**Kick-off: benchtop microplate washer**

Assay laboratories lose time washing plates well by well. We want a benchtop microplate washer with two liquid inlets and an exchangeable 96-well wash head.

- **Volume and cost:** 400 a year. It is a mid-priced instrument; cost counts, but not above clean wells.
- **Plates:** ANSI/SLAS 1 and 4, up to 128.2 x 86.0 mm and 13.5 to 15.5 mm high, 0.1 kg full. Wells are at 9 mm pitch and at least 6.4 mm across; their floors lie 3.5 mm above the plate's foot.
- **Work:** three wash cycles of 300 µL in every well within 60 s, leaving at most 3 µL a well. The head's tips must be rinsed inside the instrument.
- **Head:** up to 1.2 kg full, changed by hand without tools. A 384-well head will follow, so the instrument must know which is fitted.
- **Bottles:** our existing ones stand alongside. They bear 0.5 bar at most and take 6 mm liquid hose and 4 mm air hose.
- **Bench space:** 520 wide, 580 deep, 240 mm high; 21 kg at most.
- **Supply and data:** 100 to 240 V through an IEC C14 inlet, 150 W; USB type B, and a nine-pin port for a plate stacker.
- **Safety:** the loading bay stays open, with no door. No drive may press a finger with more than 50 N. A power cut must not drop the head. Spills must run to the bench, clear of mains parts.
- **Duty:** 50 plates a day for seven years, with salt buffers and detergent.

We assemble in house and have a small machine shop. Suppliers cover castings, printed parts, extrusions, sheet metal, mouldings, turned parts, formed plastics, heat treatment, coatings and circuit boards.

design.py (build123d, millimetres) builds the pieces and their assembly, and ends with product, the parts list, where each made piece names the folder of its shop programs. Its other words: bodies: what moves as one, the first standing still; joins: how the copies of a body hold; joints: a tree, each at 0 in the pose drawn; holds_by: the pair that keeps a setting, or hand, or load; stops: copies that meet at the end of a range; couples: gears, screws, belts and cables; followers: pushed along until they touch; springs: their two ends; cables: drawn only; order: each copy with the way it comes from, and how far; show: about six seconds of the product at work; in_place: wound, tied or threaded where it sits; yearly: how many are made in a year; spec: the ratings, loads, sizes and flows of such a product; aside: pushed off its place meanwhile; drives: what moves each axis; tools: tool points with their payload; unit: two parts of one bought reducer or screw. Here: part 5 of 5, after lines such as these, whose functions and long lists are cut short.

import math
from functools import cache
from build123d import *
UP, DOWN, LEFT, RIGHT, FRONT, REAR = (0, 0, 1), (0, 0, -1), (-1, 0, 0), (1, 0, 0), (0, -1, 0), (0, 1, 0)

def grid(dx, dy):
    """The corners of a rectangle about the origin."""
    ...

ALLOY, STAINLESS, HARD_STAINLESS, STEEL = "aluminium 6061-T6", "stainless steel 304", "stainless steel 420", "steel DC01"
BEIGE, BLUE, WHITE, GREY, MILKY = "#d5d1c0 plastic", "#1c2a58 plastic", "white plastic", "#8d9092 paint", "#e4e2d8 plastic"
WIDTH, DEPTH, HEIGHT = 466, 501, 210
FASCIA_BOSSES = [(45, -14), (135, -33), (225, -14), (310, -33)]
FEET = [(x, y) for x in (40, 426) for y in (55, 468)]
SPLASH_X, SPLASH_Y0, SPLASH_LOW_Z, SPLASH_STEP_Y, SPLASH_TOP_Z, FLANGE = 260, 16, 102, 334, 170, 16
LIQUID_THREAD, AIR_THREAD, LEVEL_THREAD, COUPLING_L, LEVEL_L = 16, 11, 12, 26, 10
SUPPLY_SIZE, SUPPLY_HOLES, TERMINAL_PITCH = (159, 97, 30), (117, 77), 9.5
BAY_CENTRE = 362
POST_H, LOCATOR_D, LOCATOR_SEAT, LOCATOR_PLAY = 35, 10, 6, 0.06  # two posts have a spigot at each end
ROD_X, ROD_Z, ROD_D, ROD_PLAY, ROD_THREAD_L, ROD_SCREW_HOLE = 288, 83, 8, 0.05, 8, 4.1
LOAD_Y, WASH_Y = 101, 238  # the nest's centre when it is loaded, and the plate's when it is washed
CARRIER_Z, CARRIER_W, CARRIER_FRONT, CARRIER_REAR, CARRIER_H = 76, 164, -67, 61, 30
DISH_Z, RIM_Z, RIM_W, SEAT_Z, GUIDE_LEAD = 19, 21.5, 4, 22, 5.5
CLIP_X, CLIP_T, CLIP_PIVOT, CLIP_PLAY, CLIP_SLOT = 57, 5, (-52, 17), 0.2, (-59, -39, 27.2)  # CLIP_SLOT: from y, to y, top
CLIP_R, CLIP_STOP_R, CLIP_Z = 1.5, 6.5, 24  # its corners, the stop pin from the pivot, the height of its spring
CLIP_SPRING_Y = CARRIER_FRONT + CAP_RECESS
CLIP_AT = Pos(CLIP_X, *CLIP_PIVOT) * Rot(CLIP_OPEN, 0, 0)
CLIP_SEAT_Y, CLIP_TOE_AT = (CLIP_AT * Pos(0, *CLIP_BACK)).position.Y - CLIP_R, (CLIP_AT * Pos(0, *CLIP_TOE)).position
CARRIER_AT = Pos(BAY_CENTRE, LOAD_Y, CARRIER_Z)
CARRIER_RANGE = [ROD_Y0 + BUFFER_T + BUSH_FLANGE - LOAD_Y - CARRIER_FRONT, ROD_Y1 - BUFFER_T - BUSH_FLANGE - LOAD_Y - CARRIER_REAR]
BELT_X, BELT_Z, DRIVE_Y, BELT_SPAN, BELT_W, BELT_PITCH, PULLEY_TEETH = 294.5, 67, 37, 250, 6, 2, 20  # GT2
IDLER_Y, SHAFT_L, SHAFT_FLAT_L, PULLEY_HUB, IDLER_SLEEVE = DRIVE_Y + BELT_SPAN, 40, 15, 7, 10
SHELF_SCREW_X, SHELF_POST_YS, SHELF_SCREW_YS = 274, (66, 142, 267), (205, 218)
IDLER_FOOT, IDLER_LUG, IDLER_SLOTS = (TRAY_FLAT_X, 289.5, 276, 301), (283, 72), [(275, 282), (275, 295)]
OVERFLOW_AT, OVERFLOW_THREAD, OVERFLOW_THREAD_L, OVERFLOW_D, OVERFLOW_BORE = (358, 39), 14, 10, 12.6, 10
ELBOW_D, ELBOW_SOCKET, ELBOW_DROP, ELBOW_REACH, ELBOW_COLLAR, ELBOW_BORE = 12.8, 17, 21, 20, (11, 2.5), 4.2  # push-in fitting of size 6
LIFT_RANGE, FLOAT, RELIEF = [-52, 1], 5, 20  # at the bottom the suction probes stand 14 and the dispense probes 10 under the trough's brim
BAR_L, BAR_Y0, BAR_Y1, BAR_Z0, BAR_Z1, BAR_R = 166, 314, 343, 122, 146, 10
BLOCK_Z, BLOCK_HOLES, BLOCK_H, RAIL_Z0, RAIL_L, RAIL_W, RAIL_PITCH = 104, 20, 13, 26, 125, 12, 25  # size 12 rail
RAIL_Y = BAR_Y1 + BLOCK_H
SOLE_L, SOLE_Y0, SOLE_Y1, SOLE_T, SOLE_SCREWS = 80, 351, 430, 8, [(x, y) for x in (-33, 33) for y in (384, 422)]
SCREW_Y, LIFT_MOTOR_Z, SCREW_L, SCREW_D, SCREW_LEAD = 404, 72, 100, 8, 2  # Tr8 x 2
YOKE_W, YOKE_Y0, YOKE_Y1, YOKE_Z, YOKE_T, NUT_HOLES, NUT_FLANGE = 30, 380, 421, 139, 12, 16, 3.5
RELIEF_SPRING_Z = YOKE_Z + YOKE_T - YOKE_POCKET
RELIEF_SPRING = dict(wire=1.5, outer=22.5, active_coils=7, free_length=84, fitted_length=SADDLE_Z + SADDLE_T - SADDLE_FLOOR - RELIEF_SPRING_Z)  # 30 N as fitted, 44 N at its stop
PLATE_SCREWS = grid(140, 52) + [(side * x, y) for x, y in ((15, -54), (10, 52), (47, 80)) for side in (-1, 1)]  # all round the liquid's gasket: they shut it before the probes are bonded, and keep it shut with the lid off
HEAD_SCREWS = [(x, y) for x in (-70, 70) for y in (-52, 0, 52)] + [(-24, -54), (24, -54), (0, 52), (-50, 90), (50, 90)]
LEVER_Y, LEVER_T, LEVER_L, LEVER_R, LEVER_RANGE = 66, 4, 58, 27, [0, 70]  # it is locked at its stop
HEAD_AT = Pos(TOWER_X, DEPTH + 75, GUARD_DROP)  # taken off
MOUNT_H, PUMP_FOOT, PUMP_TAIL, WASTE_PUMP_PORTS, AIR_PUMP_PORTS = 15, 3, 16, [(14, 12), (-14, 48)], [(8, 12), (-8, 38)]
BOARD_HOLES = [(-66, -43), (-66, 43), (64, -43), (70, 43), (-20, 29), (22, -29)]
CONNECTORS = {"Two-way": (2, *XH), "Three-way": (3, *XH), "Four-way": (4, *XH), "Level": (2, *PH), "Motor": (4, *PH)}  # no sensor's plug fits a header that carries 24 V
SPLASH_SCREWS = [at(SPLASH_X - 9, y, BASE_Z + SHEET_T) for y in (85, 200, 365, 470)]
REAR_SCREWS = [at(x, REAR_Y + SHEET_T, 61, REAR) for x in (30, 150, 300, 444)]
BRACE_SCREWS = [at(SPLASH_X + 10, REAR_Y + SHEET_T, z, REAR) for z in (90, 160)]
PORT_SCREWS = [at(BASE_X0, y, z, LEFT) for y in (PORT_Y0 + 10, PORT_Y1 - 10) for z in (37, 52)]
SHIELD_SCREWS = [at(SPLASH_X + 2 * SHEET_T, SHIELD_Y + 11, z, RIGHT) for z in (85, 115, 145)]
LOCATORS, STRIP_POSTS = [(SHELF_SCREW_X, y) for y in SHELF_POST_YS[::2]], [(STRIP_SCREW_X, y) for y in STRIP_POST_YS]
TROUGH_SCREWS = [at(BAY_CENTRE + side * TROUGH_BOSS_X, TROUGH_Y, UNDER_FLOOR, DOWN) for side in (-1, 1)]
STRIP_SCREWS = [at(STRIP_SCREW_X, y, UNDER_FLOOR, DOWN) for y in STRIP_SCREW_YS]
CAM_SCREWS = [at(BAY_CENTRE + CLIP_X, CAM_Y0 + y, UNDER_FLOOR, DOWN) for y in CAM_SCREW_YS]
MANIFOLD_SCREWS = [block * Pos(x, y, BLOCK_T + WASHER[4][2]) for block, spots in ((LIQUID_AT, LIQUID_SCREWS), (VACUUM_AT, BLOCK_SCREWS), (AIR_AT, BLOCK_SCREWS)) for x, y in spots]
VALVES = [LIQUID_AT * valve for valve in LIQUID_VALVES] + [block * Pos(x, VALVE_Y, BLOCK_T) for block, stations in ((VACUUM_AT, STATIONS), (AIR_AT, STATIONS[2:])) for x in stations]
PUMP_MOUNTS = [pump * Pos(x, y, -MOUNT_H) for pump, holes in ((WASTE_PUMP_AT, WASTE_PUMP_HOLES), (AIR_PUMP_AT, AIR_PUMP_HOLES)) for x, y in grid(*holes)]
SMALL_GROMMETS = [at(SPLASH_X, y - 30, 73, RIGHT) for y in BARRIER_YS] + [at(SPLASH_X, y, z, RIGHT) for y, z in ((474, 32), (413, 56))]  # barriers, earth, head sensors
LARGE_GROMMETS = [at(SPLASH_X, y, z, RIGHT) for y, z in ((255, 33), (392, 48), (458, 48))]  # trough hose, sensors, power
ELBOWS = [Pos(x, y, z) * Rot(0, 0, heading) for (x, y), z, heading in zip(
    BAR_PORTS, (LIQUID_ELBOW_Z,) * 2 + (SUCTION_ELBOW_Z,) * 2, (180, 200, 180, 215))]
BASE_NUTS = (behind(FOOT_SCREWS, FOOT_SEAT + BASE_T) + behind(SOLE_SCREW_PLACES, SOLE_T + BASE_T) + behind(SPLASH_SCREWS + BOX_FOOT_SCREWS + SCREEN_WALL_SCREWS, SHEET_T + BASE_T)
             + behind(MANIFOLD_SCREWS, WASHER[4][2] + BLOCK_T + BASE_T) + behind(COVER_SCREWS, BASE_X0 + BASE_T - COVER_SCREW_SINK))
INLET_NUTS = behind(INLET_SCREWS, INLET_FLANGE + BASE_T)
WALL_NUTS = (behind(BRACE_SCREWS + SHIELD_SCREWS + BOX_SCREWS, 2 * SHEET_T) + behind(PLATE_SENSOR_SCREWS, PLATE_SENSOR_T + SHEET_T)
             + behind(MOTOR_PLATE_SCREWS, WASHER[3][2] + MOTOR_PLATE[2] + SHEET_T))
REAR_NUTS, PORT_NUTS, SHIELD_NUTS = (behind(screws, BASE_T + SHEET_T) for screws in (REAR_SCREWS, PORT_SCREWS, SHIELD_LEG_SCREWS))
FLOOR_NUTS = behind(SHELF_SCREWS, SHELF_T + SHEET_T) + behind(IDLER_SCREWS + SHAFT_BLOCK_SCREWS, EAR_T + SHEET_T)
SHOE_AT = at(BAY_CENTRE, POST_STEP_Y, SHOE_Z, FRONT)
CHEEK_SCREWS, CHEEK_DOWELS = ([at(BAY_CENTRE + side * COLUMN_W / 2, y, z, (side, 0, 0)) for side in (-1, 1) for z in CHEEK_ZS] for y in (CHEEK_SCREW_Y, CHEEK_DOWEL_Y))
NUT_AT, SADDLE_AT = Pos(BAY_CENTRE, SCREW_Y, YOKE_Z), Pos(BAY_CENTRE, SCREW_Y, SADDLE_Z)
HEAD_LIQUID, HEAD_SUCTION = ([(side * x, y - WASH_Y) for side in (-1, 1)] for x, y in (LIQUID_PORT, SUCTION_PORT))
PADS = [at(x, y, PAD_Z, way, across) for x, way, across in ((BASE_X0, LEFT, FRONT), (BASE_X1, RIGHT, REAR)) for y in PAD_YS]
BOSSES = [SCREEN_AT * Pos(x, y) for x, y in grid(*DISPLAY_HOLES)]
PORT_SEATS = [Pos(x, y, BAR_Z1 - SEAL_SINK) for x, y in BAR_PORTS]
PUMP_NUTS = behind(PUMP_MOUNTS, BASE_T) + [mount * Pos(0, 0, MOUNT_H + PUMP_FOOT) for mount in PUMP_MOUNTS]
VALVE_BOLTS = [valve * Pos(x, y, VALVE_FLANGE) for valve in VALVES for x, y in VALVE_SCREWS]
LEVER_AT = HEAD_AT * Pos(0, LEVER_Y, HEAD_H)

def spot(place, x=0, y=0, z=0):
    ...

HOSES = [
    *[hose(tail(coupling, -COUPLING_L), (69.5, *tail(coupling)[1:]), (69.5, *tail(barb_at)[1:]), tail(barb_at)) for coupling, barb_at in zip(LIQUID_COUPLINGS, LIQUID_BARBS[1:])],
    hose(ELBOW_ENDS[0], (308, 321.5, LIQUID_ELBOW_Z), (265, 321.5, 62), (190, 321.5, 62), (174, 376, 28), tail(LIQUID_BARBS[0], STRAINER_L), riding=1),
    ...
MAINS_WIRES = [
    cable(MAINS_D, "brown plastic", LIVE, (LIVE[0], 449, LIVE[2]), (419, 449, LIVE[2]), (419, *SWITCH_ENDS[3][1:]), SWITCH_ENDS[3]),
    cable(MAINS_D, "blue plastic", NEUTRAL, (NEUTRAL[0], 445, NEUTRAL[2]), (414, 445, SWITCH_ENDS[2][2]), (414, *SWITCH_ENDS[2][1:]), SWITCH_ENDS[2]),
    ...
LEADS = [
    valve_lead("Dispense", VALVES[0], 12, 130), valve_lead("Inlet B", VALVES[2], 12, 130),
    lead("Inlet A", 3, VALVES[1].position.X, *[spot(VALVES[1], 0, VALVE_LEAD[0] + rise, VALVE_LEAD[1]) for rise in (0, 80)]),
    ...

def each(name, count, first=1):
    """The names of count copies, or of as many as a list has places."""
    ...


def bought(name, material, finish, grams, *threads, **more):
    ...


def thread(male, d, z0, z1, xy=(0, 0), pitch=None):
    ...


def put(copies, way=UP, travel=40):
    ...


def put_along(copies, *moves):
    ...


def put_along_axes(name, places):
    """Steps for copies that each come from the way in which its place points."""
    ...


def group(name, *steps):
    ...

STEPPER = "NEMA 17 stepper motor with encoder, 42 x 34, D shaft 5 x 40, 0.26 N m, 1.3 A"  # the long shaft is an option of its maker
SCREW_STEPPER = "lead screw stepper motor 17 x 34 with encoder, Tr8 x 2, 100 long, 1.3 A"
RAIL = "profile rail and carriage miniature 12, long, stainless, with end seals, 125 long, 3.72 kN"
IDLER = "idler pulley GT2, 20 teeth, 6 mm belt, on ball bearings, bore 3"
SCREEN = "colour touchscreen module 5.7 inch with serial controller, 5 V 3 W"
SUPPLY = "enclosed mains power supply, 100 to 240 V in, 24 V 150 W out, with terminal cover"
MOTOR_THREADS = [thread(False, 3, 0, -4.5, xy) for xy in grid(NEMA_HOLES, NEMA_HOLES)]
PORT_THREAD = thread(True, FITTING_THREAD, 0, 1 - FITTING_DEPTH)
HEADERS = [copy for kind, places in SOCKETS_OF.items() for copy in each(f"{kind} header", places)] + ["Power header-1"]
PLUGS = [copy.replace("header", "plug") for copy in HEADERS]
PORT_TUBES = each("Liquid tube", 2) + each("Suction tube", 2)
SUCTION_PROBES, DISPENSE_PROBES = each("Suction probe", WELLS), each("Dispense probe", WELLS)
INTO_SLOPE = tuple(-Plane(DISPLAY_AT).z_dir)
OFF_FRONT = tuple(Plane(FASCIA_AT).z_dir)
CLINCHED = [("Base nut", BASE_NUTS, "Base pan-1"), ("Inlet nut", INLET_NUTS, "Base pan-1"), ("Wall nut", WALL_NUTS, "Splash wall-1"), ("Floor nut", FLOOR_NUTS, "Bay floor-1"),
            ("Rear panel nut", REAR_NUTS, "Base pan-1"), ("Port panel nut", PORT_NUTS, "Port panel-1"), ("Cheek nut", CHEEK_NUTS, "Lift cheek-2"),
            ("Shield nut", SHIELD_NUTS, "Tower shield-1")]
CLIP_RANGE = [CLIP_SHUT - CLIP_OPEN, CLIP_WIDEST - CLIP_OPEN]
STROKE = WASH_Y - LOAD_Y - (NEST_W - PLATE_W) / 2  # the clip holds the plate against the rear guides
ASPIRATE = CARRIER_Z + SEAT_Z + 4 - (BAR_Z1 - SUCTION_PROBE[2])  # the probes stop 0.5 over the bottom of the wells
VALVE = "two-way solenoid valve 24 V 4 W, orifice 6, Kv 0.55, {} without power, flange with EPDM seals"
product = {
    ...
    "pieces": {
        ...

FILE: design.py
        "Port seal": {"bought": "ORING 5x2", "material": "silicone", "finish": "#c4502e rubber"},  # 40 Shore A: the four take 120 N to squeeze
        "Overflow nut": bought("panel nut M14 x 1", "PP", "black plastic", 0.5, thread(False, OVERFLOW_THREAD, 0, 4)),
        "Overflow washer": bought("sealing washer 14.2 x 20 x 2, stainless with a bonded EPDM lip", STAINLESS, "stainless steel", 2),
        "Trough grommet": bought("rubber grommet, hole 12, bore 8", "rubber EPDM", "black rubber", 0.6),
        "Glide shim": bought("shim ring 4 x 8 x 0.5, DIN 988", STAINLESS, "stainless steel", 0.15),
        "Shoe spacer": bought("shim ring 4 x 8 x 0.5, DIN 988", STAINLESS, "stainless steel", 0.15),
        "Foot": bought("rubber foot 20 x 15, screw hole M4, 9 kg", "rubber", "black rubber", 5),
        **{name: bought("diamond locating pin 4 m6 x 10, head 3.98 x 2.5, collar 5.5 x 1, hardened stainless", HARD_STAINLESS, "ground steel", 0.95) for name in ("Sole diamond pin", "Cheek diamond pin")},
        "Lever pivot": bought("shoulder screw 5 x 10, M4", STAINLESS, "stainless steel", 4, thread(True, 4, -10, -18)),
        "Saddle post": bought("shoulder screw 5 x 40, M4", STAINLESS, "stainless steel", 8.5, thread(True, 4, -40, -48)),
        "Sealing washer": bought("sealing washer 3.2 x 9 x 2, stainless with a bonded EPDM lip", STAINLESS, "stainless steel", 0.5),
        "Floor post": bought("hexagon standoff M4 x 35, female-female, 7 across flats", "brass", "nickel", 10.5, thread(False, 4, 0, 10), thread(False, 4, POST_H, POST_H - 10)),
        "Small grommet": bought("cable grommet, hole 14, bore 10", "rubber", "black rubber", 1),
        "Large grommet": bought("cable grommet, hole 18, bore 14", "rubber", "black rubber", 1.4),
        "Edge trim": bought("edge protector channel for 1.5 sheet, cut to 210 long", "rubber EPDM", "black rubber", 2),
        "Pump mount": bought("rubber buffer mount 15 x 15 M4, two studs 10 mm", "steel and rubber", "black", 8, thread(True, 4, 0, -10), thread(True, 4, MOUNT_H, MOUNT_H + 10)),
        "Buffer": bought("rubber bumper washer 7.5 x 12 x 2", "rubber EPDM", "black rubber", 0.2),
        "Bush": bought("flanged plain bush 8 x 10 x 10, flange 15, plastic", "acetal (POM)", "dark grey plastic", 0.6),
        "Shaft bush": bought("flanged plain bush 5 x 7 x 5, flange 11, plastic", "acetal (POM)", "dark grey plastic", 0.2),
        "Carrier motor": bought(STEPPER, "steel", "black paint", 235, *MOTOR_THREADS),
        "Carrier motor shaft": bought(STEPPER, "stainless steel 303", "ground steel", 7),
        "Drive pulley": bought("GT2 drive pulley, 20 teeth, bore 5, one set screw", "aluminium 6061", "aluminium", 6,
                               {"male": False, "d": 3, "pitch": 0.5, "from": [8, 0, -4.5 - PULLEY_HUB / 2], "to": [2.5, 0, -4.5 - PULLEY_HUB / 2]}),
        "Idler pulley": bought(IDLER, "aluminium 6061", "aluminium", 3),
        "Idler sleeve": bought(IDLER, STAINLESS, "stainless steel", 1),
        "Belt": bought("timing belt round-tooth 2 mm, 6 wide, endless, 540 long, 270 teeth", "rubber", "black rubber", 4, flexible=True),
        "Lift motor": bought(SCREW_STEPPER, "steel", "black paint", 235, *MOTOR_THREADS),
        "Lead screw": bought(SCREW_STEPPER, STAINLESS, "rolled steel", 35, thread(True, SCREW_D, 3, SCREW_L, pitch=SCREW_LEAD)),
        "Lead nut": bought(SCREW_STEPPER, "acetal (POM)", "black plastic", 3, thread(False, SCREW_D, -5, 10, pitch=SCREW_LEAD)),
        "Lift rail": bought(RAIL, HARD_STAINLESS, "ground steel", 81),
        "Rail carriage": bought(RAIL, HARD_STAINLESS, "ground steel", 54, *[thread(False, 3, BLOCK_H, BLOCK_H - 3.5, xy) for xy in grid(BLOCK_HOLES, BLOCK_HOLES)]),
        "Light barrier": bought("slotted light barrier 5 V 20 mA, gap 5, with lead", "PC", "black plastic", 3),
        "Plate sensor": bought("coaxial retro-reflective light sensor for clear objects, polarised, range 0.3 m, 5 V 20 mA, analogue output, with lead", "PC", "black plastic", 5),
        "Reflector": bought("micro-prism reflector tape 16 x 8 x 0.5, self-adhesive", "acrylic", WHITE, 0.1),
        "Head sensor": bought("Hall switch 5 V 10 mA, barrel 5 x 25, with lead", STAINLESS, "black", 4),
        "Pressure transducer": bought("pressure transducer 0 to 1 bar, 5 V 10 mA, M10 x 1", "PPS", "black plastic", 15, PORT_THREAD),
        "Valve": bought(VALVE.format("shut"), "PPS and steel", "black plastic", 165),
        "Vent valve": bought(VALVE.format("open"), "PPS and steel", "black plastic", 165),
        "Relief valve": bought("spring relief valve for air, opens at 0.3 bar, 20 L/min, M10 x 1", "PP", MILKY, 5, PORT_THREAD),
        "Waste pump": bought("diaphragm pump for air and liquid, 24 V 48 W, 30 L/min of air", "steel and PP", "dark grey paint", 1550),
        "Air pump": bought("diaphragm air pump, 24 V 12 W, 8 L/min, 0.7 bar", "steel and PPS", "dark grey paint", 420),
        "Hose barb": bought("hose fitting M10 x 1 with seal, for 6 mm hose", "PP", MILKY, 2, PORT_THREAD),
        "Air barb": bought("hose fitting M10 x 1 with seal, for 4 mm hose", "PP", MILKY, 2, PORT_THREAD),
        "Gallery plug": bought("blanking plug M10 x 1 with seal", "PP", MILKY, 1, PORT_THREAD),
        "Air filter": bought("air filter 5 micron, M10 x 1 to 4 mm hose", "PP", MILKY, 12, PORT_THREAD),
        "Liquid strainer": bought("liquid strainer 100 micron, M10 x 1 to 6 mm hose", "PP", MILKY, 9, PORT_THREAD),
        "Port elbow": bought("push-in elbow 6 mm to 6 mm hose tail", "PP", MILKY, 4),
        "Drain elbow": bought("push-in elbow 6 mm to 6 mm hose tail", "PP", MILKY, 4),
        "Liquid coupling": bought("panel quick coupling M16 x 1 with shut-off, for 6 mm hose", "PP", WHITE, 8, thread(True, LIQUID_THREAD, 0, -10, pitch=1)),
        "Waste coupling": bought("panel quick coupling M16 x 1, straight through, for 6 mm hose", "PP", WHITE, 7, thread(True, LIQUID_THREAD, 0, -10, pitch=1)),
        "Liquid coupling nut": bought("panel nut M16 x 1", "PP", WHITE, 1, thread(False, LIQUID_THREAD, 0, 4, pitch=1)),
        "Air coupling": bought("panel quick coupling M11 x 1 with shut-off, for 4 mm hose", "PP", WHITE, 4, thread(True, AIR_THREAD, 0, -10, pitch=1)),
        "Air coupling nut": bought("panel nut M11 x 1", "PP", WHITE, 0.5, thread(False, AIR_THREAD, 0, 3, pitch=1)),
        "Level socket": bought("circular panel socket M12 x 1, two pins", "zinc", "nickel", 6, thread(True, LEVEL_THREAD, 0, -LEVEL_L, pitch=1)),
        "Level socket nut": bought("panel nut M12 x 1", "brass", "nickel", 1, thread(False, LEVEL_THREAD, 0, 2, pitch=1)),
        "Display": bought(SCREEN, "FR4 and steel", "grey plastic", 270),
        "Touch glass": bought(SCREEN, "glass", "#1f6fe0 plastic", 40),
        "Power supply": bought(SUPPLY, "aluminium", "aluminium", 480, *[thread(False, 3, 0, 3.5, xy) for xy in grid(*SUPPLY_HOLES)]),
        "Terminal cover": bought(SUPPLY, "PC", "clear", 2),
        "Mains inlet": bought("IEC appliance inlet C14, 10 A, with fuse T 3.15 A, screwed, 4.8 mm tabs", "PA6", "black plastic", 16),
        "Mains switch": bought("rectangular rocker switch 21 x 24, cut-out 19.2 x 22, 2-pole, 6 A 250 V", "PA6", "black plastic", 7),
        "Earth terminal": bought("crimp ring terminal M4, 0.5-1.5 mm2", "copper", "tin", 0.7),
        "Fan": bought("axial fan 60 x 60 x 25, 24 V 2 W, 38 m3/h", "PBT-GF30", "black plastic", 55),
        **{f"{kind} {half}": bought(f"keyed {series} {half}, {ways} ways, {amperes} A", "PA6", WHITE, 0.3) for kind, (ways, series, pitch, amperes) in CONNECTORS.items() for half in ("header", "plug")},
        **{f"Power {half}": bought(f"keyed VH {half}, 2 ways, 10 A", "PA6", WHITE, 0.8) for half in ("header", "plug")},
        "Display plug": bought("keyed XH plug, 4 ways, 3 A", "PA6", WHITE, 0.3),
        "USB socket": bought("USB type B socket for boards", "brass", "nickel", 3),
        "Stacker socket": bought("D-sub socket, 9 pins, angled, for boards", "steel", "nickel", 9),
    },
    "bodies": {
        "frame": ["Base pan-1"],
        "carrier": ["Carrier-1", *each("Bush", 2), "Glide foot-1", "Glide shim-1", "Glide foot screw-1", "Belt clamp-1", *each("Belt clamp screw", 2),
                    *each("Clip pin", 2), "Clip spring-1", "Clip cap-1", "Clip cap screw-1"],
        "clip": ["Plate clip-1"],
        "carrier rotor": ["Carrier motor shaft-1", "Drive pulley-1", "Pulley screw-1"],
        "idler": ["Idler pulley-1"],
        "lift rotor": ["Lead screw-1"],
        "yoke": ["Lift yoke-1", "Lead nut-1", *each("Nut screw", 2), *each("Flag pin", 2), *each("Saddle post", 2), "Relief spring-1"],
        "saddle": ["Yoke saddle-1", *each("Yoke bar", 2)],
        "mount": ["Lift column-1", "Rail carriage-1", *each("Column screw", 4), *each("Lift cheek", 2), *each("Cheek dowel", 2), *each("Cheek diamond pin", 2), *each("Cheek screw", 4), "Light barrier-4", "Touch barrier screw-1",
                  "Cheek nut-1", "Shoe race-1", *each("Shoe spacer", 2), "Shoe screw-1", "Crossbar-1", "Crossbar dowel-1", *each("Crossbar screw", 4), *each("Locating pin", 2),
                  *PORT_TUBES, *each("Port seal", 4), *each("Port elbow", 4), *each("Head sensor", 3), *each("Sensor set screw", 3)],
        "shoe": ["Lock shoe-1"],
        "lever": ["Lock lever-1", "Lever stop-1", "Lever grip-1", *each("Grip screw", 2)],
    },
    "joins": [
        *[[copy, sheet, "press"] for name, places, sheet in CLINCHED for copy in each(name, places)],
        ["Earth stud-1", "Base pan-1", "press"], ["Earth stud-2", "Rear panel-1", "press"],  # clinched by their ribbed flush heads, which are not drawn
        ["Mains switch-1", "Base pan-1", "snap"], ["Lift bumper-1", "Drip tray-1", "glue"], ["Trough grommet-1", "Bay floor-1", "snap"],
        *[[copy, "Splash wall-1", "press"] for copy in each("Board standoff", BOARD_HOLES)],
        *[[copy, "Splash wall-1", "snap"] for copy in each("Small grommet", SMALL_GROMMETS) + each("Large grommet", LARGE_GROMMETS) + ["Edge trim-1"]],
        *[[copy, "Main board-1", "solder"] for copy in HEADERS + ["USB socket-1", "Stacker socket-1"]],
        *[[plug, header, "snap"] for plug, header in zip(PLUGS, HEADERS)], ["Display plug-1", "Display-1", "snap"],
        ["Drain elbow-1", "Trough-1", "press"],  # each push-in elbow grips its stem by a toothed collet, and seals by an O-ring
        *[[copy, "Guide rod-1", "press"] for copy in each("Buffer", 2)],
        *[[copy, "Carrier-1", "press"] for copy in each("Bush", 2) + each("Clip pin", 2)], ["Shaft bush-1", "Shaft block-1", "press"],
        ["Top stop-1", "Lift upright-1", "press"], ["Crossbar dowel-1", "Lift column-1", "press"], *[[copy, "Lift sole-1", "press"] for copy in ("Sole dowel-1", "Sole diamond pin-1")],
        *[[copy, seat, "press"] for name, count, seat in (("Flag pin", 2, "Lift yoke-1"), ("Yoke bar", 2, "Yoke saddle-1"), ("Cheek dowel", 2, "Lift column-1"),
                                                          ("Cheek diamond pin", 2, "Lift column-1")) for copy in each(name, count)],
        *[[copy, "Crossbar-1", "press"] for copy in each("Locating pin", 2) + PORT_TUBES],
        *[[copy, tube, "press"] for name in ("Port seal", "Port elbow") for copy, tube in zip(each(name, 4), PORT_TUBES)],
        *[[copy, "Cover-1", "glue"] for copy in each("Cover pad", PADS) + each("Display boss", BOSSES) + ["Display surround-1", "Display gasket-1"]], ["Reflector-1", "Bay floor-1", "glue"],
        *[[copy, "Suction plate-1", "glue"] for copy in SUCTION_PROBES],
        *[[copy, "Dispense plate-1", "glue"] for copy in DISPENSE_PROBES + SUCTION_PROBES + ["Return tube-1"]],
        ["Lever stop-1", "Lock lever-1", "press"], ["Head magnet-1", "Dispense plate-1", "glue"],
    ],
    "joints": [
        {"name": "carrier", "type": "slide", "on": "frame", "moves": "carrier", "at": [ROD_X, LOAD_Y, ROD_Z], "axis": REAR, "range": CARRIER_RANGE},
        {"name": "carrier rotor", "type": "hinge", "on": "frame", "moves": "carrier rotor", "at": [SPLASH_X, DRIVE_Y, BELT_Z], "axis": LEFT},
        {"name": "idler", "type": "hinge", "on": "frame", "moves": "idler", "at": [BELT_X, IDLER_Y, BELT_Z], "axis": LEFT},
        {"name": "clip", "type": "hinge", "on": "carrier", "moves": "clip", "at": list((CARRIER_AT * CLIP_AT).position), "axis": RIGHT, "range": CLIP_RANGE},
        {"name": "lift", "type": "slide", "on": "frame", "moves": "yoke", "at": [BAY_CENTRE, SCREW_Y, YOKE_Z], "axis": UP, "range": LIFT_RANGE},
        {"name": "lift rotor", "type": "hinge", "on": "frame", "moves": "lift rotor", "at": [BAY_CENTRE, SCREW_Y, LIFT_MOTOR_Z], "axis": UP},
        {"name": "relief", "type": "slide", "on": "yoke", "moves": "saddle", "at": list(SADDLE_AT.position), "axis": UP, "range": [-RELIEF, 0]},
        {"name": "float", "type": "slide", "on": "saddle", "moves": "mount", "at": [BAY_CENTRE, RAIL_Y, BLOCK_Z], "axis": UP, "range": [0, FLOAT], "holds_by": "load"},
        {"name": "lock roller", "type": "hinge", "on": "mount", "moves": "shoe", "at": list(SHOE_AT.position), "axis": FRONT},
        {"name": "head lock", "type": "hinge", "on": "frame", "moves": "lever", "at": list(LEVER_AT.position), "axis": UP, "range": LEVER_RANGE,
         "holds_by": ["Wave washer-1", "Lock lever-1"]},
    ],
    "stops": [
        {"joint": "carrier", "at": CARRIER_RANGE[0], "between": ["Bush-1", "Buffer-1"]},
        {"joint": "carrier", "at": CARRIER_RANGE[1], "between": ["Bush-2", "Buffer-2"]},
        *[{"joint": "clip", "at": end, "between": ["Plate clip-1", "Clip pin-2"]} for end in CLIP_RANGE],
        {"joint": "lift", "at": LIFT_RANGE[0], "between": ["Lift column-1", "Lift bumper-1"]},  # the mount stops here; the nut can go on by the float
        {"joint": "lift", "at": LIFT_RANGE[1], "between": ["Lift yoke-1", "Top stop-1"]},
        {"joint": "relief", "at": -RELIEF, "between": ["Yoke saddle-1", "Lift yoke-1"]},
        {"joint": "relief", "at": 0, "between": ["Yoke saddle-1", "Saddle post-1"]},
        {"joint": "float", "at": 0, "between": ["Lift cheek-1", "Yoke bar-1"]},
        {"joint": "float", "at": FLOAT, "between": ["Lift cheek-1", "Yoke bar-1"]},
        *[{"joint": "head lock", "at": end, "between": ["Lever stop-1", "Head lid-1"]} for end in LEVER_RANGE],
    ],
    "couples": [
        {"follows": "carrier rotor", "drive": "carrier", "ratio": 360 / (PULLEY_TEETH * BELT_PITCH), "between": ["Drive pulley-1", "Belt clamp-1"], "belt": "Belt-1"},
        {"follows": "idler", "drive": "carrier rotor", "between": ["Idler pulley-1", "Drive pulley-1"], "belt": "Belt-1"},
        {"follows": "lift rotor", "drive": "lift", "ratio": -360 / SCREW_LEAD, "between": ["Lead screw-1", "Lead nut-1"], "unit": True},
    ],
    "followers": [{"joint": "clip", "between": ["Plate clip-1", "Clip cam-1"], "toward": -1}],
    "drives": [
        {"joint": "carrier", "by": ["Carrier motor-1", "Carrier motor shaft-1"], "rated": 20, "peak": 28, "speed": 100, "brake": False},
        {"joint": "lift", "by": ["Lift motor-1", "Lead screw-1"], "rated": 50, "peak": 120, "speed": 20, "brake": False},
    ],
    "tools": [  # the head comes off with the mount at any height: lever open, 17 up, then forward; at home the tower's window leaves 18.5
        {"on": "Carrier-1", "at": [BAY_CENTRE, LOAD_Y, CARRIER_Z + SEAT_Z], "payload_kg": 0.1},
        {"on": "Crossbar-1", "at": [BAY_CENTRE, WASH_Y, BAR_Z1], "payload_kg": 1.2},  # the head, full of liquid
    ],

    "springs": [{"copy": "Clip spring-1", "from": ["carrier", list((CARRIER_AT * Pos(CLIP_X, CLIP_SPRING_Y, CLIP_Z)).position)],
                 "to": ["clip", list((CARRIER_AT * Pos(CLIP_X, CLIP_SEAT_Y, CLIP_Z)).position)]},
                {"copy": "Relief spring-1", "from": ["yoke", [BAY_CENTRE, SCREW_Y, RELIEF_SPRING_Z]],
                 "to": ["saddle", [BAY_CENTRE, SCREW_Y, RELIEF_SPRING_Z + RELIEF_SPRING["fitted_length"]]]}],
    # Mains, 100 to 240 V, 1.75 A: fused inlet, two-pole switch (it cuts all drives), supply; earth from the inlet to the stud, and on to the supply and the rear panel.
    # 24 V, 6.5 A from the supply to the board's power plug, through a 6.3 A fuse. It feeds:
    #   carrier motor, 1.3 A peak a phase, and lift motor, 0.75 A, each from a TMC2226 (2 A), by a four-core lead with a PH plug (2 A);
    #   waste pump, 2 A, and air pump, 0.5 A, each from a MOSFET with its diode; seven valves, 0.17 A each, likewise; the fan, 0.08 A.
    # 5 V, 1 A from the board's converter. It feeds the controller, the touchscreen (0.6 A, serial) and, each on an input of the controller by its own lead:
    #   two encoders, four light barriers, the plate sensor, three head sensors, the pressure transducer and three level sockets.
    # The plate sensor is read on an analogue input, against its level with the carrier out: a clear plate's skirt takes a third of the light, any other all of it.
    # The lift rises through the relief spring, which leaves 12 to 26 N for a finger under the tower's window (24 to 38 without a head), with or without power.
    # After 1.2 of the spring's travel the touch barrier opens, and the controller reports a pinch and lowers the lift.
    # There is no brake: the lift's screw locks itself. At the screen's stop key the controller takes the enable off both motor drivers, and the power off valves and pumps.
    # Without power the six liquid and vacuum valves shut and the vent valve opens, which lets the air out of both bottles; the relief valve needs no controller.
    # Hose clips, insulated receptacles on the mains tabs and the ties that hold the leads are not drawn,
    # nor are the outer halves of the five hose couplings, which are bought with them and come in the box
    "cables": HOSES + MAINS_WIRES + LEADS,
    "order": [
        {"put": ["Base pan-1"]},
        *put_along_axes("Base nut", BASE_NUTS), *put_along_axes("Inlet nut", INLET_NUTS), put(each("Rear panel nut", REAR_NUTS), FRONT),
        put("Earth stud-1", DOWN), put(each("Foot", FEET), DOWN), put(each("Foot screw", FEET), DOWN),
        put("Mains inlet-1", REAR), put(each("Inlet screw", 2), REAR), put("Mains switch-1", RIGHT),
        put("Earth terminal-1"), put("Earth nut-1"), put("Earth terminal-2"), put("Earth terminal-3"), put("Earth nut-2"),
        put("Drip tray-1"), put(each("Tray drain", 2)), put(each("Overflow nut", 2, 2), DOWN), put("Lift bumper-1"),
        put(each("Locating post", 2) + each("Floor post", 3, 4)), put(each("Locating post washer", 2), DOWN), put(each("Locating post screw", 2) + each("Post screw", 3, 4), DOWN),
        group("bay", "Bay floor-1", put(each("Floor nut", FLOOR_NUTS), DOWN), put(each("Floor post", STRIP_POSTS), DOWN), put(each("Floor screw", STRIP_POSTS)),
              put("Reflector-1", LEFT), put("Trough grommet-1"), put(["Trough-1", "Glide rail-1", "Clip cam-1"], UP, 60), put(each("Sealing washer", TROUGH_SCREWS + STRIP_SCREWS + CAM_SCREWS), DOWN),
              put(each("Trough screw", 2) + each("Glide rail screw", STRIP_SCREWS) + each("Clip cam screw", 2), DOWN),
              put("Drain elbow-1", DOWN), put("Overflow drain-1", UP, 60), put("Overflow washer-1", DOWN, 60), put("Overflow nut-1", DOWN, 60)),
        put("@bay", UP, 100), put(each("Floor screw", 2, 4)), put(each("Post screw", STRIP_POSTS), DOWN),
        group("wall", "Splash wall-1", *put_along_axes("Wall nut", WALL_NUTS), put(each("Board standoff", BOARD_HOLES), RIGHT),
              put(each("Small grommet", SMALL_GROMMETS) + each("Large grommet", LARGE_GROMMETS) + ["Edge trim-1"], RIGHT)),
        put_along("@wall", (0, -1, 0), (0, 0, 170)), put(each("Wall screw", SPLASH_SCREWS)),
        put("Sensor rail-1"), put(each("Sensor rail bolt", SHELF_POST_YS) + each("Sensor rail screw", SHELF_SCREW_YS)),
        put(each("Light barrier", 2)), put(each("Barrier screw", 2)), put("Plate sensor-1", LEFT), put(each("Plate sensor screw", 2), LEFT),
        group("shaft bearing", "Shaft block-1", put("Shaft bush-1", RIGHT)), put("@shaft bearing", UP, 60), put(each("Shaft block screw", 2)),
        group("carrier drive", "Motor plate-1", put(["Carrier motor-1", "Carrier motor shaft-1"], LEFT, 60), put(each("Carrier motor screw", 4), RIGHT)),
        put("@carrier drive", LEFT, 50), put(each("Motor plate washer", 2), LEFT, 70), put(each("Motor plate screw", 2), LEFT, 70),
        put("Drive pulley-1", RIGHT, 25), put("Pulley screw-1"),
        group("idler", "Idler block-1", put(["Idler sleeve-1", "Idler pulley-1"], RIGHT), put("Idler screw-1", RIGHT)),
        put("@idler", UP, 60), put_along("Glide foot-1", (-10, 0, 0), (0, 0, 60)), put("Glide shim-1"),
        group("carrier", "Carrier-1", put("Bush-1", FRONT), put("Bush-2", REAR), put("Plate clip-1", DOWN), put(each("Clip pin", 2), RIGHT), put("Clip spring-1", FRONT), put("Clip cap-1", FRONT),
              put("Clip cap screw-1", FRONT), put("Guide rod-1", REAR, 300), put("Buffer-1", FRONT), put("Buffer-2", REAR), put("Belt clamp-1", LEFT), put(each("Belt clamp screw", 2), LEFT)),
        put("@carrier", UP, 60), put("Rod screw-1", FRONT), put("Rod screw-2", REAR), put("Glide foot screw-1"),
        # The belt is pushed into its clamp on the bench and goes in with the carrier. Its loop then passes in the 5.5 under each pulley, and the idler block is drawn back
        {"put": ["Belt-1"], "in_place": "wound"}, put(each("Idler block screw", IDLER_SLOTS)),
        group("crossbar", "Crossbar-1", put(each("Locating pin", 2)), put(PORT_TUBES, UP, 80), put(each("Port seal", 4)),
              put(each("Head sensor", 3), DOWN), put(each("Sensor set screw", 3), FRONT)),
        group("saddle", "Yoke saddle-1", put("Yoke bar-1", LEFT), put("Yoke bar-2", RIGHT)),
        group("yoke", "Lift yoke-1", put("Flag pin-1"), put("Flag pin-2", RIGHT), put("Lead nut-1", DOWN), put(each("Nut screw", 2), DOWN),
              put("Relief spring-1"), put("@saddle"), put(each("Saddle post", 2), UP, 60)),
        group("column", "Lift column-1", *put_along_axes("Cheek dowel", CHEEK_DOWELS[::2]), *put_along_axes("Cheek diamond pin", CHEEK_DOWELS[1::2])),
        group("lift drive", "Motor bracket-1", put(["Lift motor-1", "Lead screw-1"], DOWN, 120), put(each("Lift motor screw", 4)),
              put("@yoke", UP, 60)),
        group("right cheek", "Lift cheek-2", put("Cheek nut-1", RIGHT), put("Light barrier-4", LEFT), put("Touch barrier screw-1", LEFT)),
        group("sole", "Lift sole-1", put("Sole dowel-1"), put("Sole diamond pin-1", DOWN)),
        group("lift", "Lift upright-1", put("Top stop-1", REAR), put(["Lift rail-1", "Rail carriage-1"], FRONT), put(each("Rail screw", 2) + ["Rail screw-5"], FRONT),
              {**put(each("Rail screw", 2, 3), FRONT), "aside": {"Rail carriage-1": [0, 0, LIFT_RANGE[0]]}},
              put("Light barrier-3", REAR), put("Barrier screw-3", REAR), put("@lift drive", REAR, 60), put(each("Bracket screw", 2), REAR),
              put("@column", FRONT), put(each("Column screw", 4), FRONT), put("Lift cheek-1", LEFT), put("@right cheek", RIGHT),
              put(each("Cheek screw", 2), LEFT), put(each("Cheek screw", 2, 3), RIGHT),
              put("Shoe spacer-1", FRONT), put("Shoe race-1", FRONT), put("Lock shoe-1", FRONT), put("Shoe spacer-2", FRONT), put("Shoe screw-1", FRONT),
              put("Crossbar dowel-1", FRONT), put("@crossbar", FRONT, 60), put(each("Crossbar screw", 4), FRONT),
              put(each("Port elbow", 2), DOWN), put(each("Port elbow", 2, 3), DOWN), put("@sole", DOWN), put(each("Upright screw", 2), DOWN)),
        put("@lift", UP, 190), put(each("Sole screw", SOLE_SCREWS)),
        group("shield", "Tower shield-1", put(each("Shield nut", 2), LEFT)),
        put("@shield", UP, 200), put(each("Shield screw", SHIELD_SCREWS) + each("Shield leg screw", 2), RIGHT),
        group("rear", "Rear panel-1", put("Earth stud-2", REAR), put("Earth terminal-4", FRONT), put("Earth nut-3", FRONT),
              put(["Power supply-1", "Terminal cover-1"], FRONT), put(each("Supply washer", 4), REAR), put(each("Supply screw", 4), REAR),
              put("Fan-1", FRONT), put(each("Fan screw", 4), REAR), put(each("Fan nut", 4), FRONT)),
        put("@rear", UP, 160), put(each("Rear panel screw", REAR_SCREWS) + each("Brace screw", BRACE_SCREWS), REAR),
        put("Mains box-1", UP, 200), put(each("Mains box screw", 2), RIGHT), put(each("Mains box foot screw", 2)),
        group("board", "Main board-1", put(HEADERS + ["USB socket-1", "Stacker socket-1"], LEFT)),
        put_along("@board", (0, -8, 0), (-10, 0, 0), (0, 0, 120)), put(each("Board screw", BOARD_HOLES), LEFT), put(PLUGS, LEFT, 15),
        put_along("Board shield-1", (-25, 0, 0), (0, 0, 160)), put(each("Board shield screw", 2)),
        group("liquid valves", "Liquid manifold-1", put(each("Hose barb", 2), LEFT), put("Liquid strainer-1", FRONT), put("Gallery plug-1", RIGHT),
              *put_along_axes("Valve", VALVES[:3]), *put_along_axes("Valve screw", VALVE_BOLTS[:6])),
        group("vacuum valves", "Vacuum manifold-1", put(each("Hose barb", 4, 3), RIGHT), put("Hose barb-7", FRONT), put("Gallery plug-2", REAR),
              put(each("Valve", 3, 4)), put(each("Valve screw", 6, 7))),
        group("air valve", "Air manifold-1", put("Pressure transducer-1"), put(each("Air barb", 2)), put("Air filter-1", FRONT), put("Relief valve-1", RIGHT),
              put("Vent valve-1"), put(each("Valve screw", 2, 13))),
        put("@liquid valves", UP, 160), put("@vacuum valves", UP, 160), put("@air valve", UP, 160),
        put(each("Manifold washer", MANIFOLD_SCREWS)), put(each("Manifold screw", MANIFOLD_SCREWS)),
        put(each("Pump mount", PUMP_MOUNTS)), put(["Waste pump-1", "Air pump-1"], UP, 100), *put_along_axes("Pump nut", PUMP_NUTS),
        group("ports", "Port panel-1", put(each("Port panel nut", PORT_NUTS), RIGHT), put(each("Liquid coupling", 2) + ["Waste coupling-1"] + each("Air coupling", 2) + each("Level socket", 3), LEFT),
              put(each("Liquid coupling nut", 3) + each("Air coupling nut", 2) + each("Level socket nut", 3), RIGHT)),
        put("@ports", UP, 120), put(each("Port panel screw", PORT_SCREWS), LEFT),
        group("cover", "Cover-1", put(each("Cover pad", 3), RIGHT), put(each("Cover pad", 3, 4), LEFT), put(each("Display boss", 4) + ["Display gasket-1"], INTO_SLOPE),
              put(["Display-1", "Touch glass-1"], INTO_SLOPE), put(each("Display screw", 4), INTO_SLOPE), put("Display surround-1"),
              put("Fascia-1", OFF_FRONT), put(each("Fascia screw", FASCIA_BOSSES), [-v for v in OFF_FRONT]), put("Display plug-1", RIGHT, 15)),
        put("@cover", UP, 200), put(each("Cover screw", 3), LEFT), put(each("Cover screw", 3, 4), RIGHT),
        group("lever", "Lock lever-1", put("Lever stop-1"), put("Lever grip-1"), put(each("Grip screw", 2), DOWN)),
        # Each set of probes is bonded with its tips on a flat gauge block; the suction probes go in after the plate screws have squeezed the gasket.
        # Epoxy is wicked round them from the chamber and, with the head turned over, from the underside; the head is then leak-tested at 0.5 bar
        group("head", "Dispense plate-1", put(DISPENSE_PROBES + ["Return tube-1"]), put("Head magnet-1", DOWN), put(each("Head dowel", 2)), put(each("Head set screw", 2), FRONT),
              put("Dispense gasket-1"), put("Suction plate-1"), put(each("Plate screw", PLATE_SCREWS)), put(each("Head set screw", 2, 3), FRONT), put(SUCTION_PROBES, UP, 60),
              put("Suction gasket-1"), put("Head lid-1"), put(each("Head screw", HEAD_SCREWS)), put("@lever"), put("Wave washer-1"),
              put("Lever pivot-1"), put("Probe guard-1", FRONT, 150), put(each("Guard screw", 2), FRONT)),
        put("@head", UP, 60),
    ],
    "show": [
        {"move": {"carrier": STROKE}, "seconds": 1.5},
        {"move": {"lift": ASPIRATE}, "seconds": 1},
        {"move": {"carrier": STROKE - 2}, "seconds": 0.2},
        {"move": {"carrier": STROKE}, "seconds": 0.2},
        {"move": {"lift": 0}, "seconds": 1},
        {"move": {"carrier": 0}, "seconds": 1.5},
        {"move": {"lift": LIFT_RANGE[0]}, "seconds": 2.7},
        {"move": {"lift": 0}, "seconds": 2.7},
    ],
    "spec": {
        "size": [WIDTH, 517, HEIGHT],  # the instrument alone, without the head behind it
        "grams": 18500, "volts": 230, "watts": 150,
        "flows": [
            {"of": "water", "bar": 0.5, "in": spot(ELBOWS[0], ELBOW_REACH - 2), "out": spot(PORT_SEATS[0]), "bore": 3.5},
            {"of": "water", "bar": 0.5, "in": spot(HEAD_AT, *HEAD_LIQUID[0], 1), "out": spot(HEAD_AT, *HEAD_LIQUID[1], 1), "bore": 3},
            # Vacuum: 0.5 bar is the pump's most, against shut probes. With all 96 open its 30 L/min hold 1.9 kPa; lifting water out of a probe's top takes 1.0
            {"of": "water", "bar": 0.5, "in": spot(HEAD_AT, *HEAD_SUCTION[0], 1), "out": spot(HEAD_AT, *HEAD_SUCTION[1], 1), "bore": 3},
        ],
    },
}
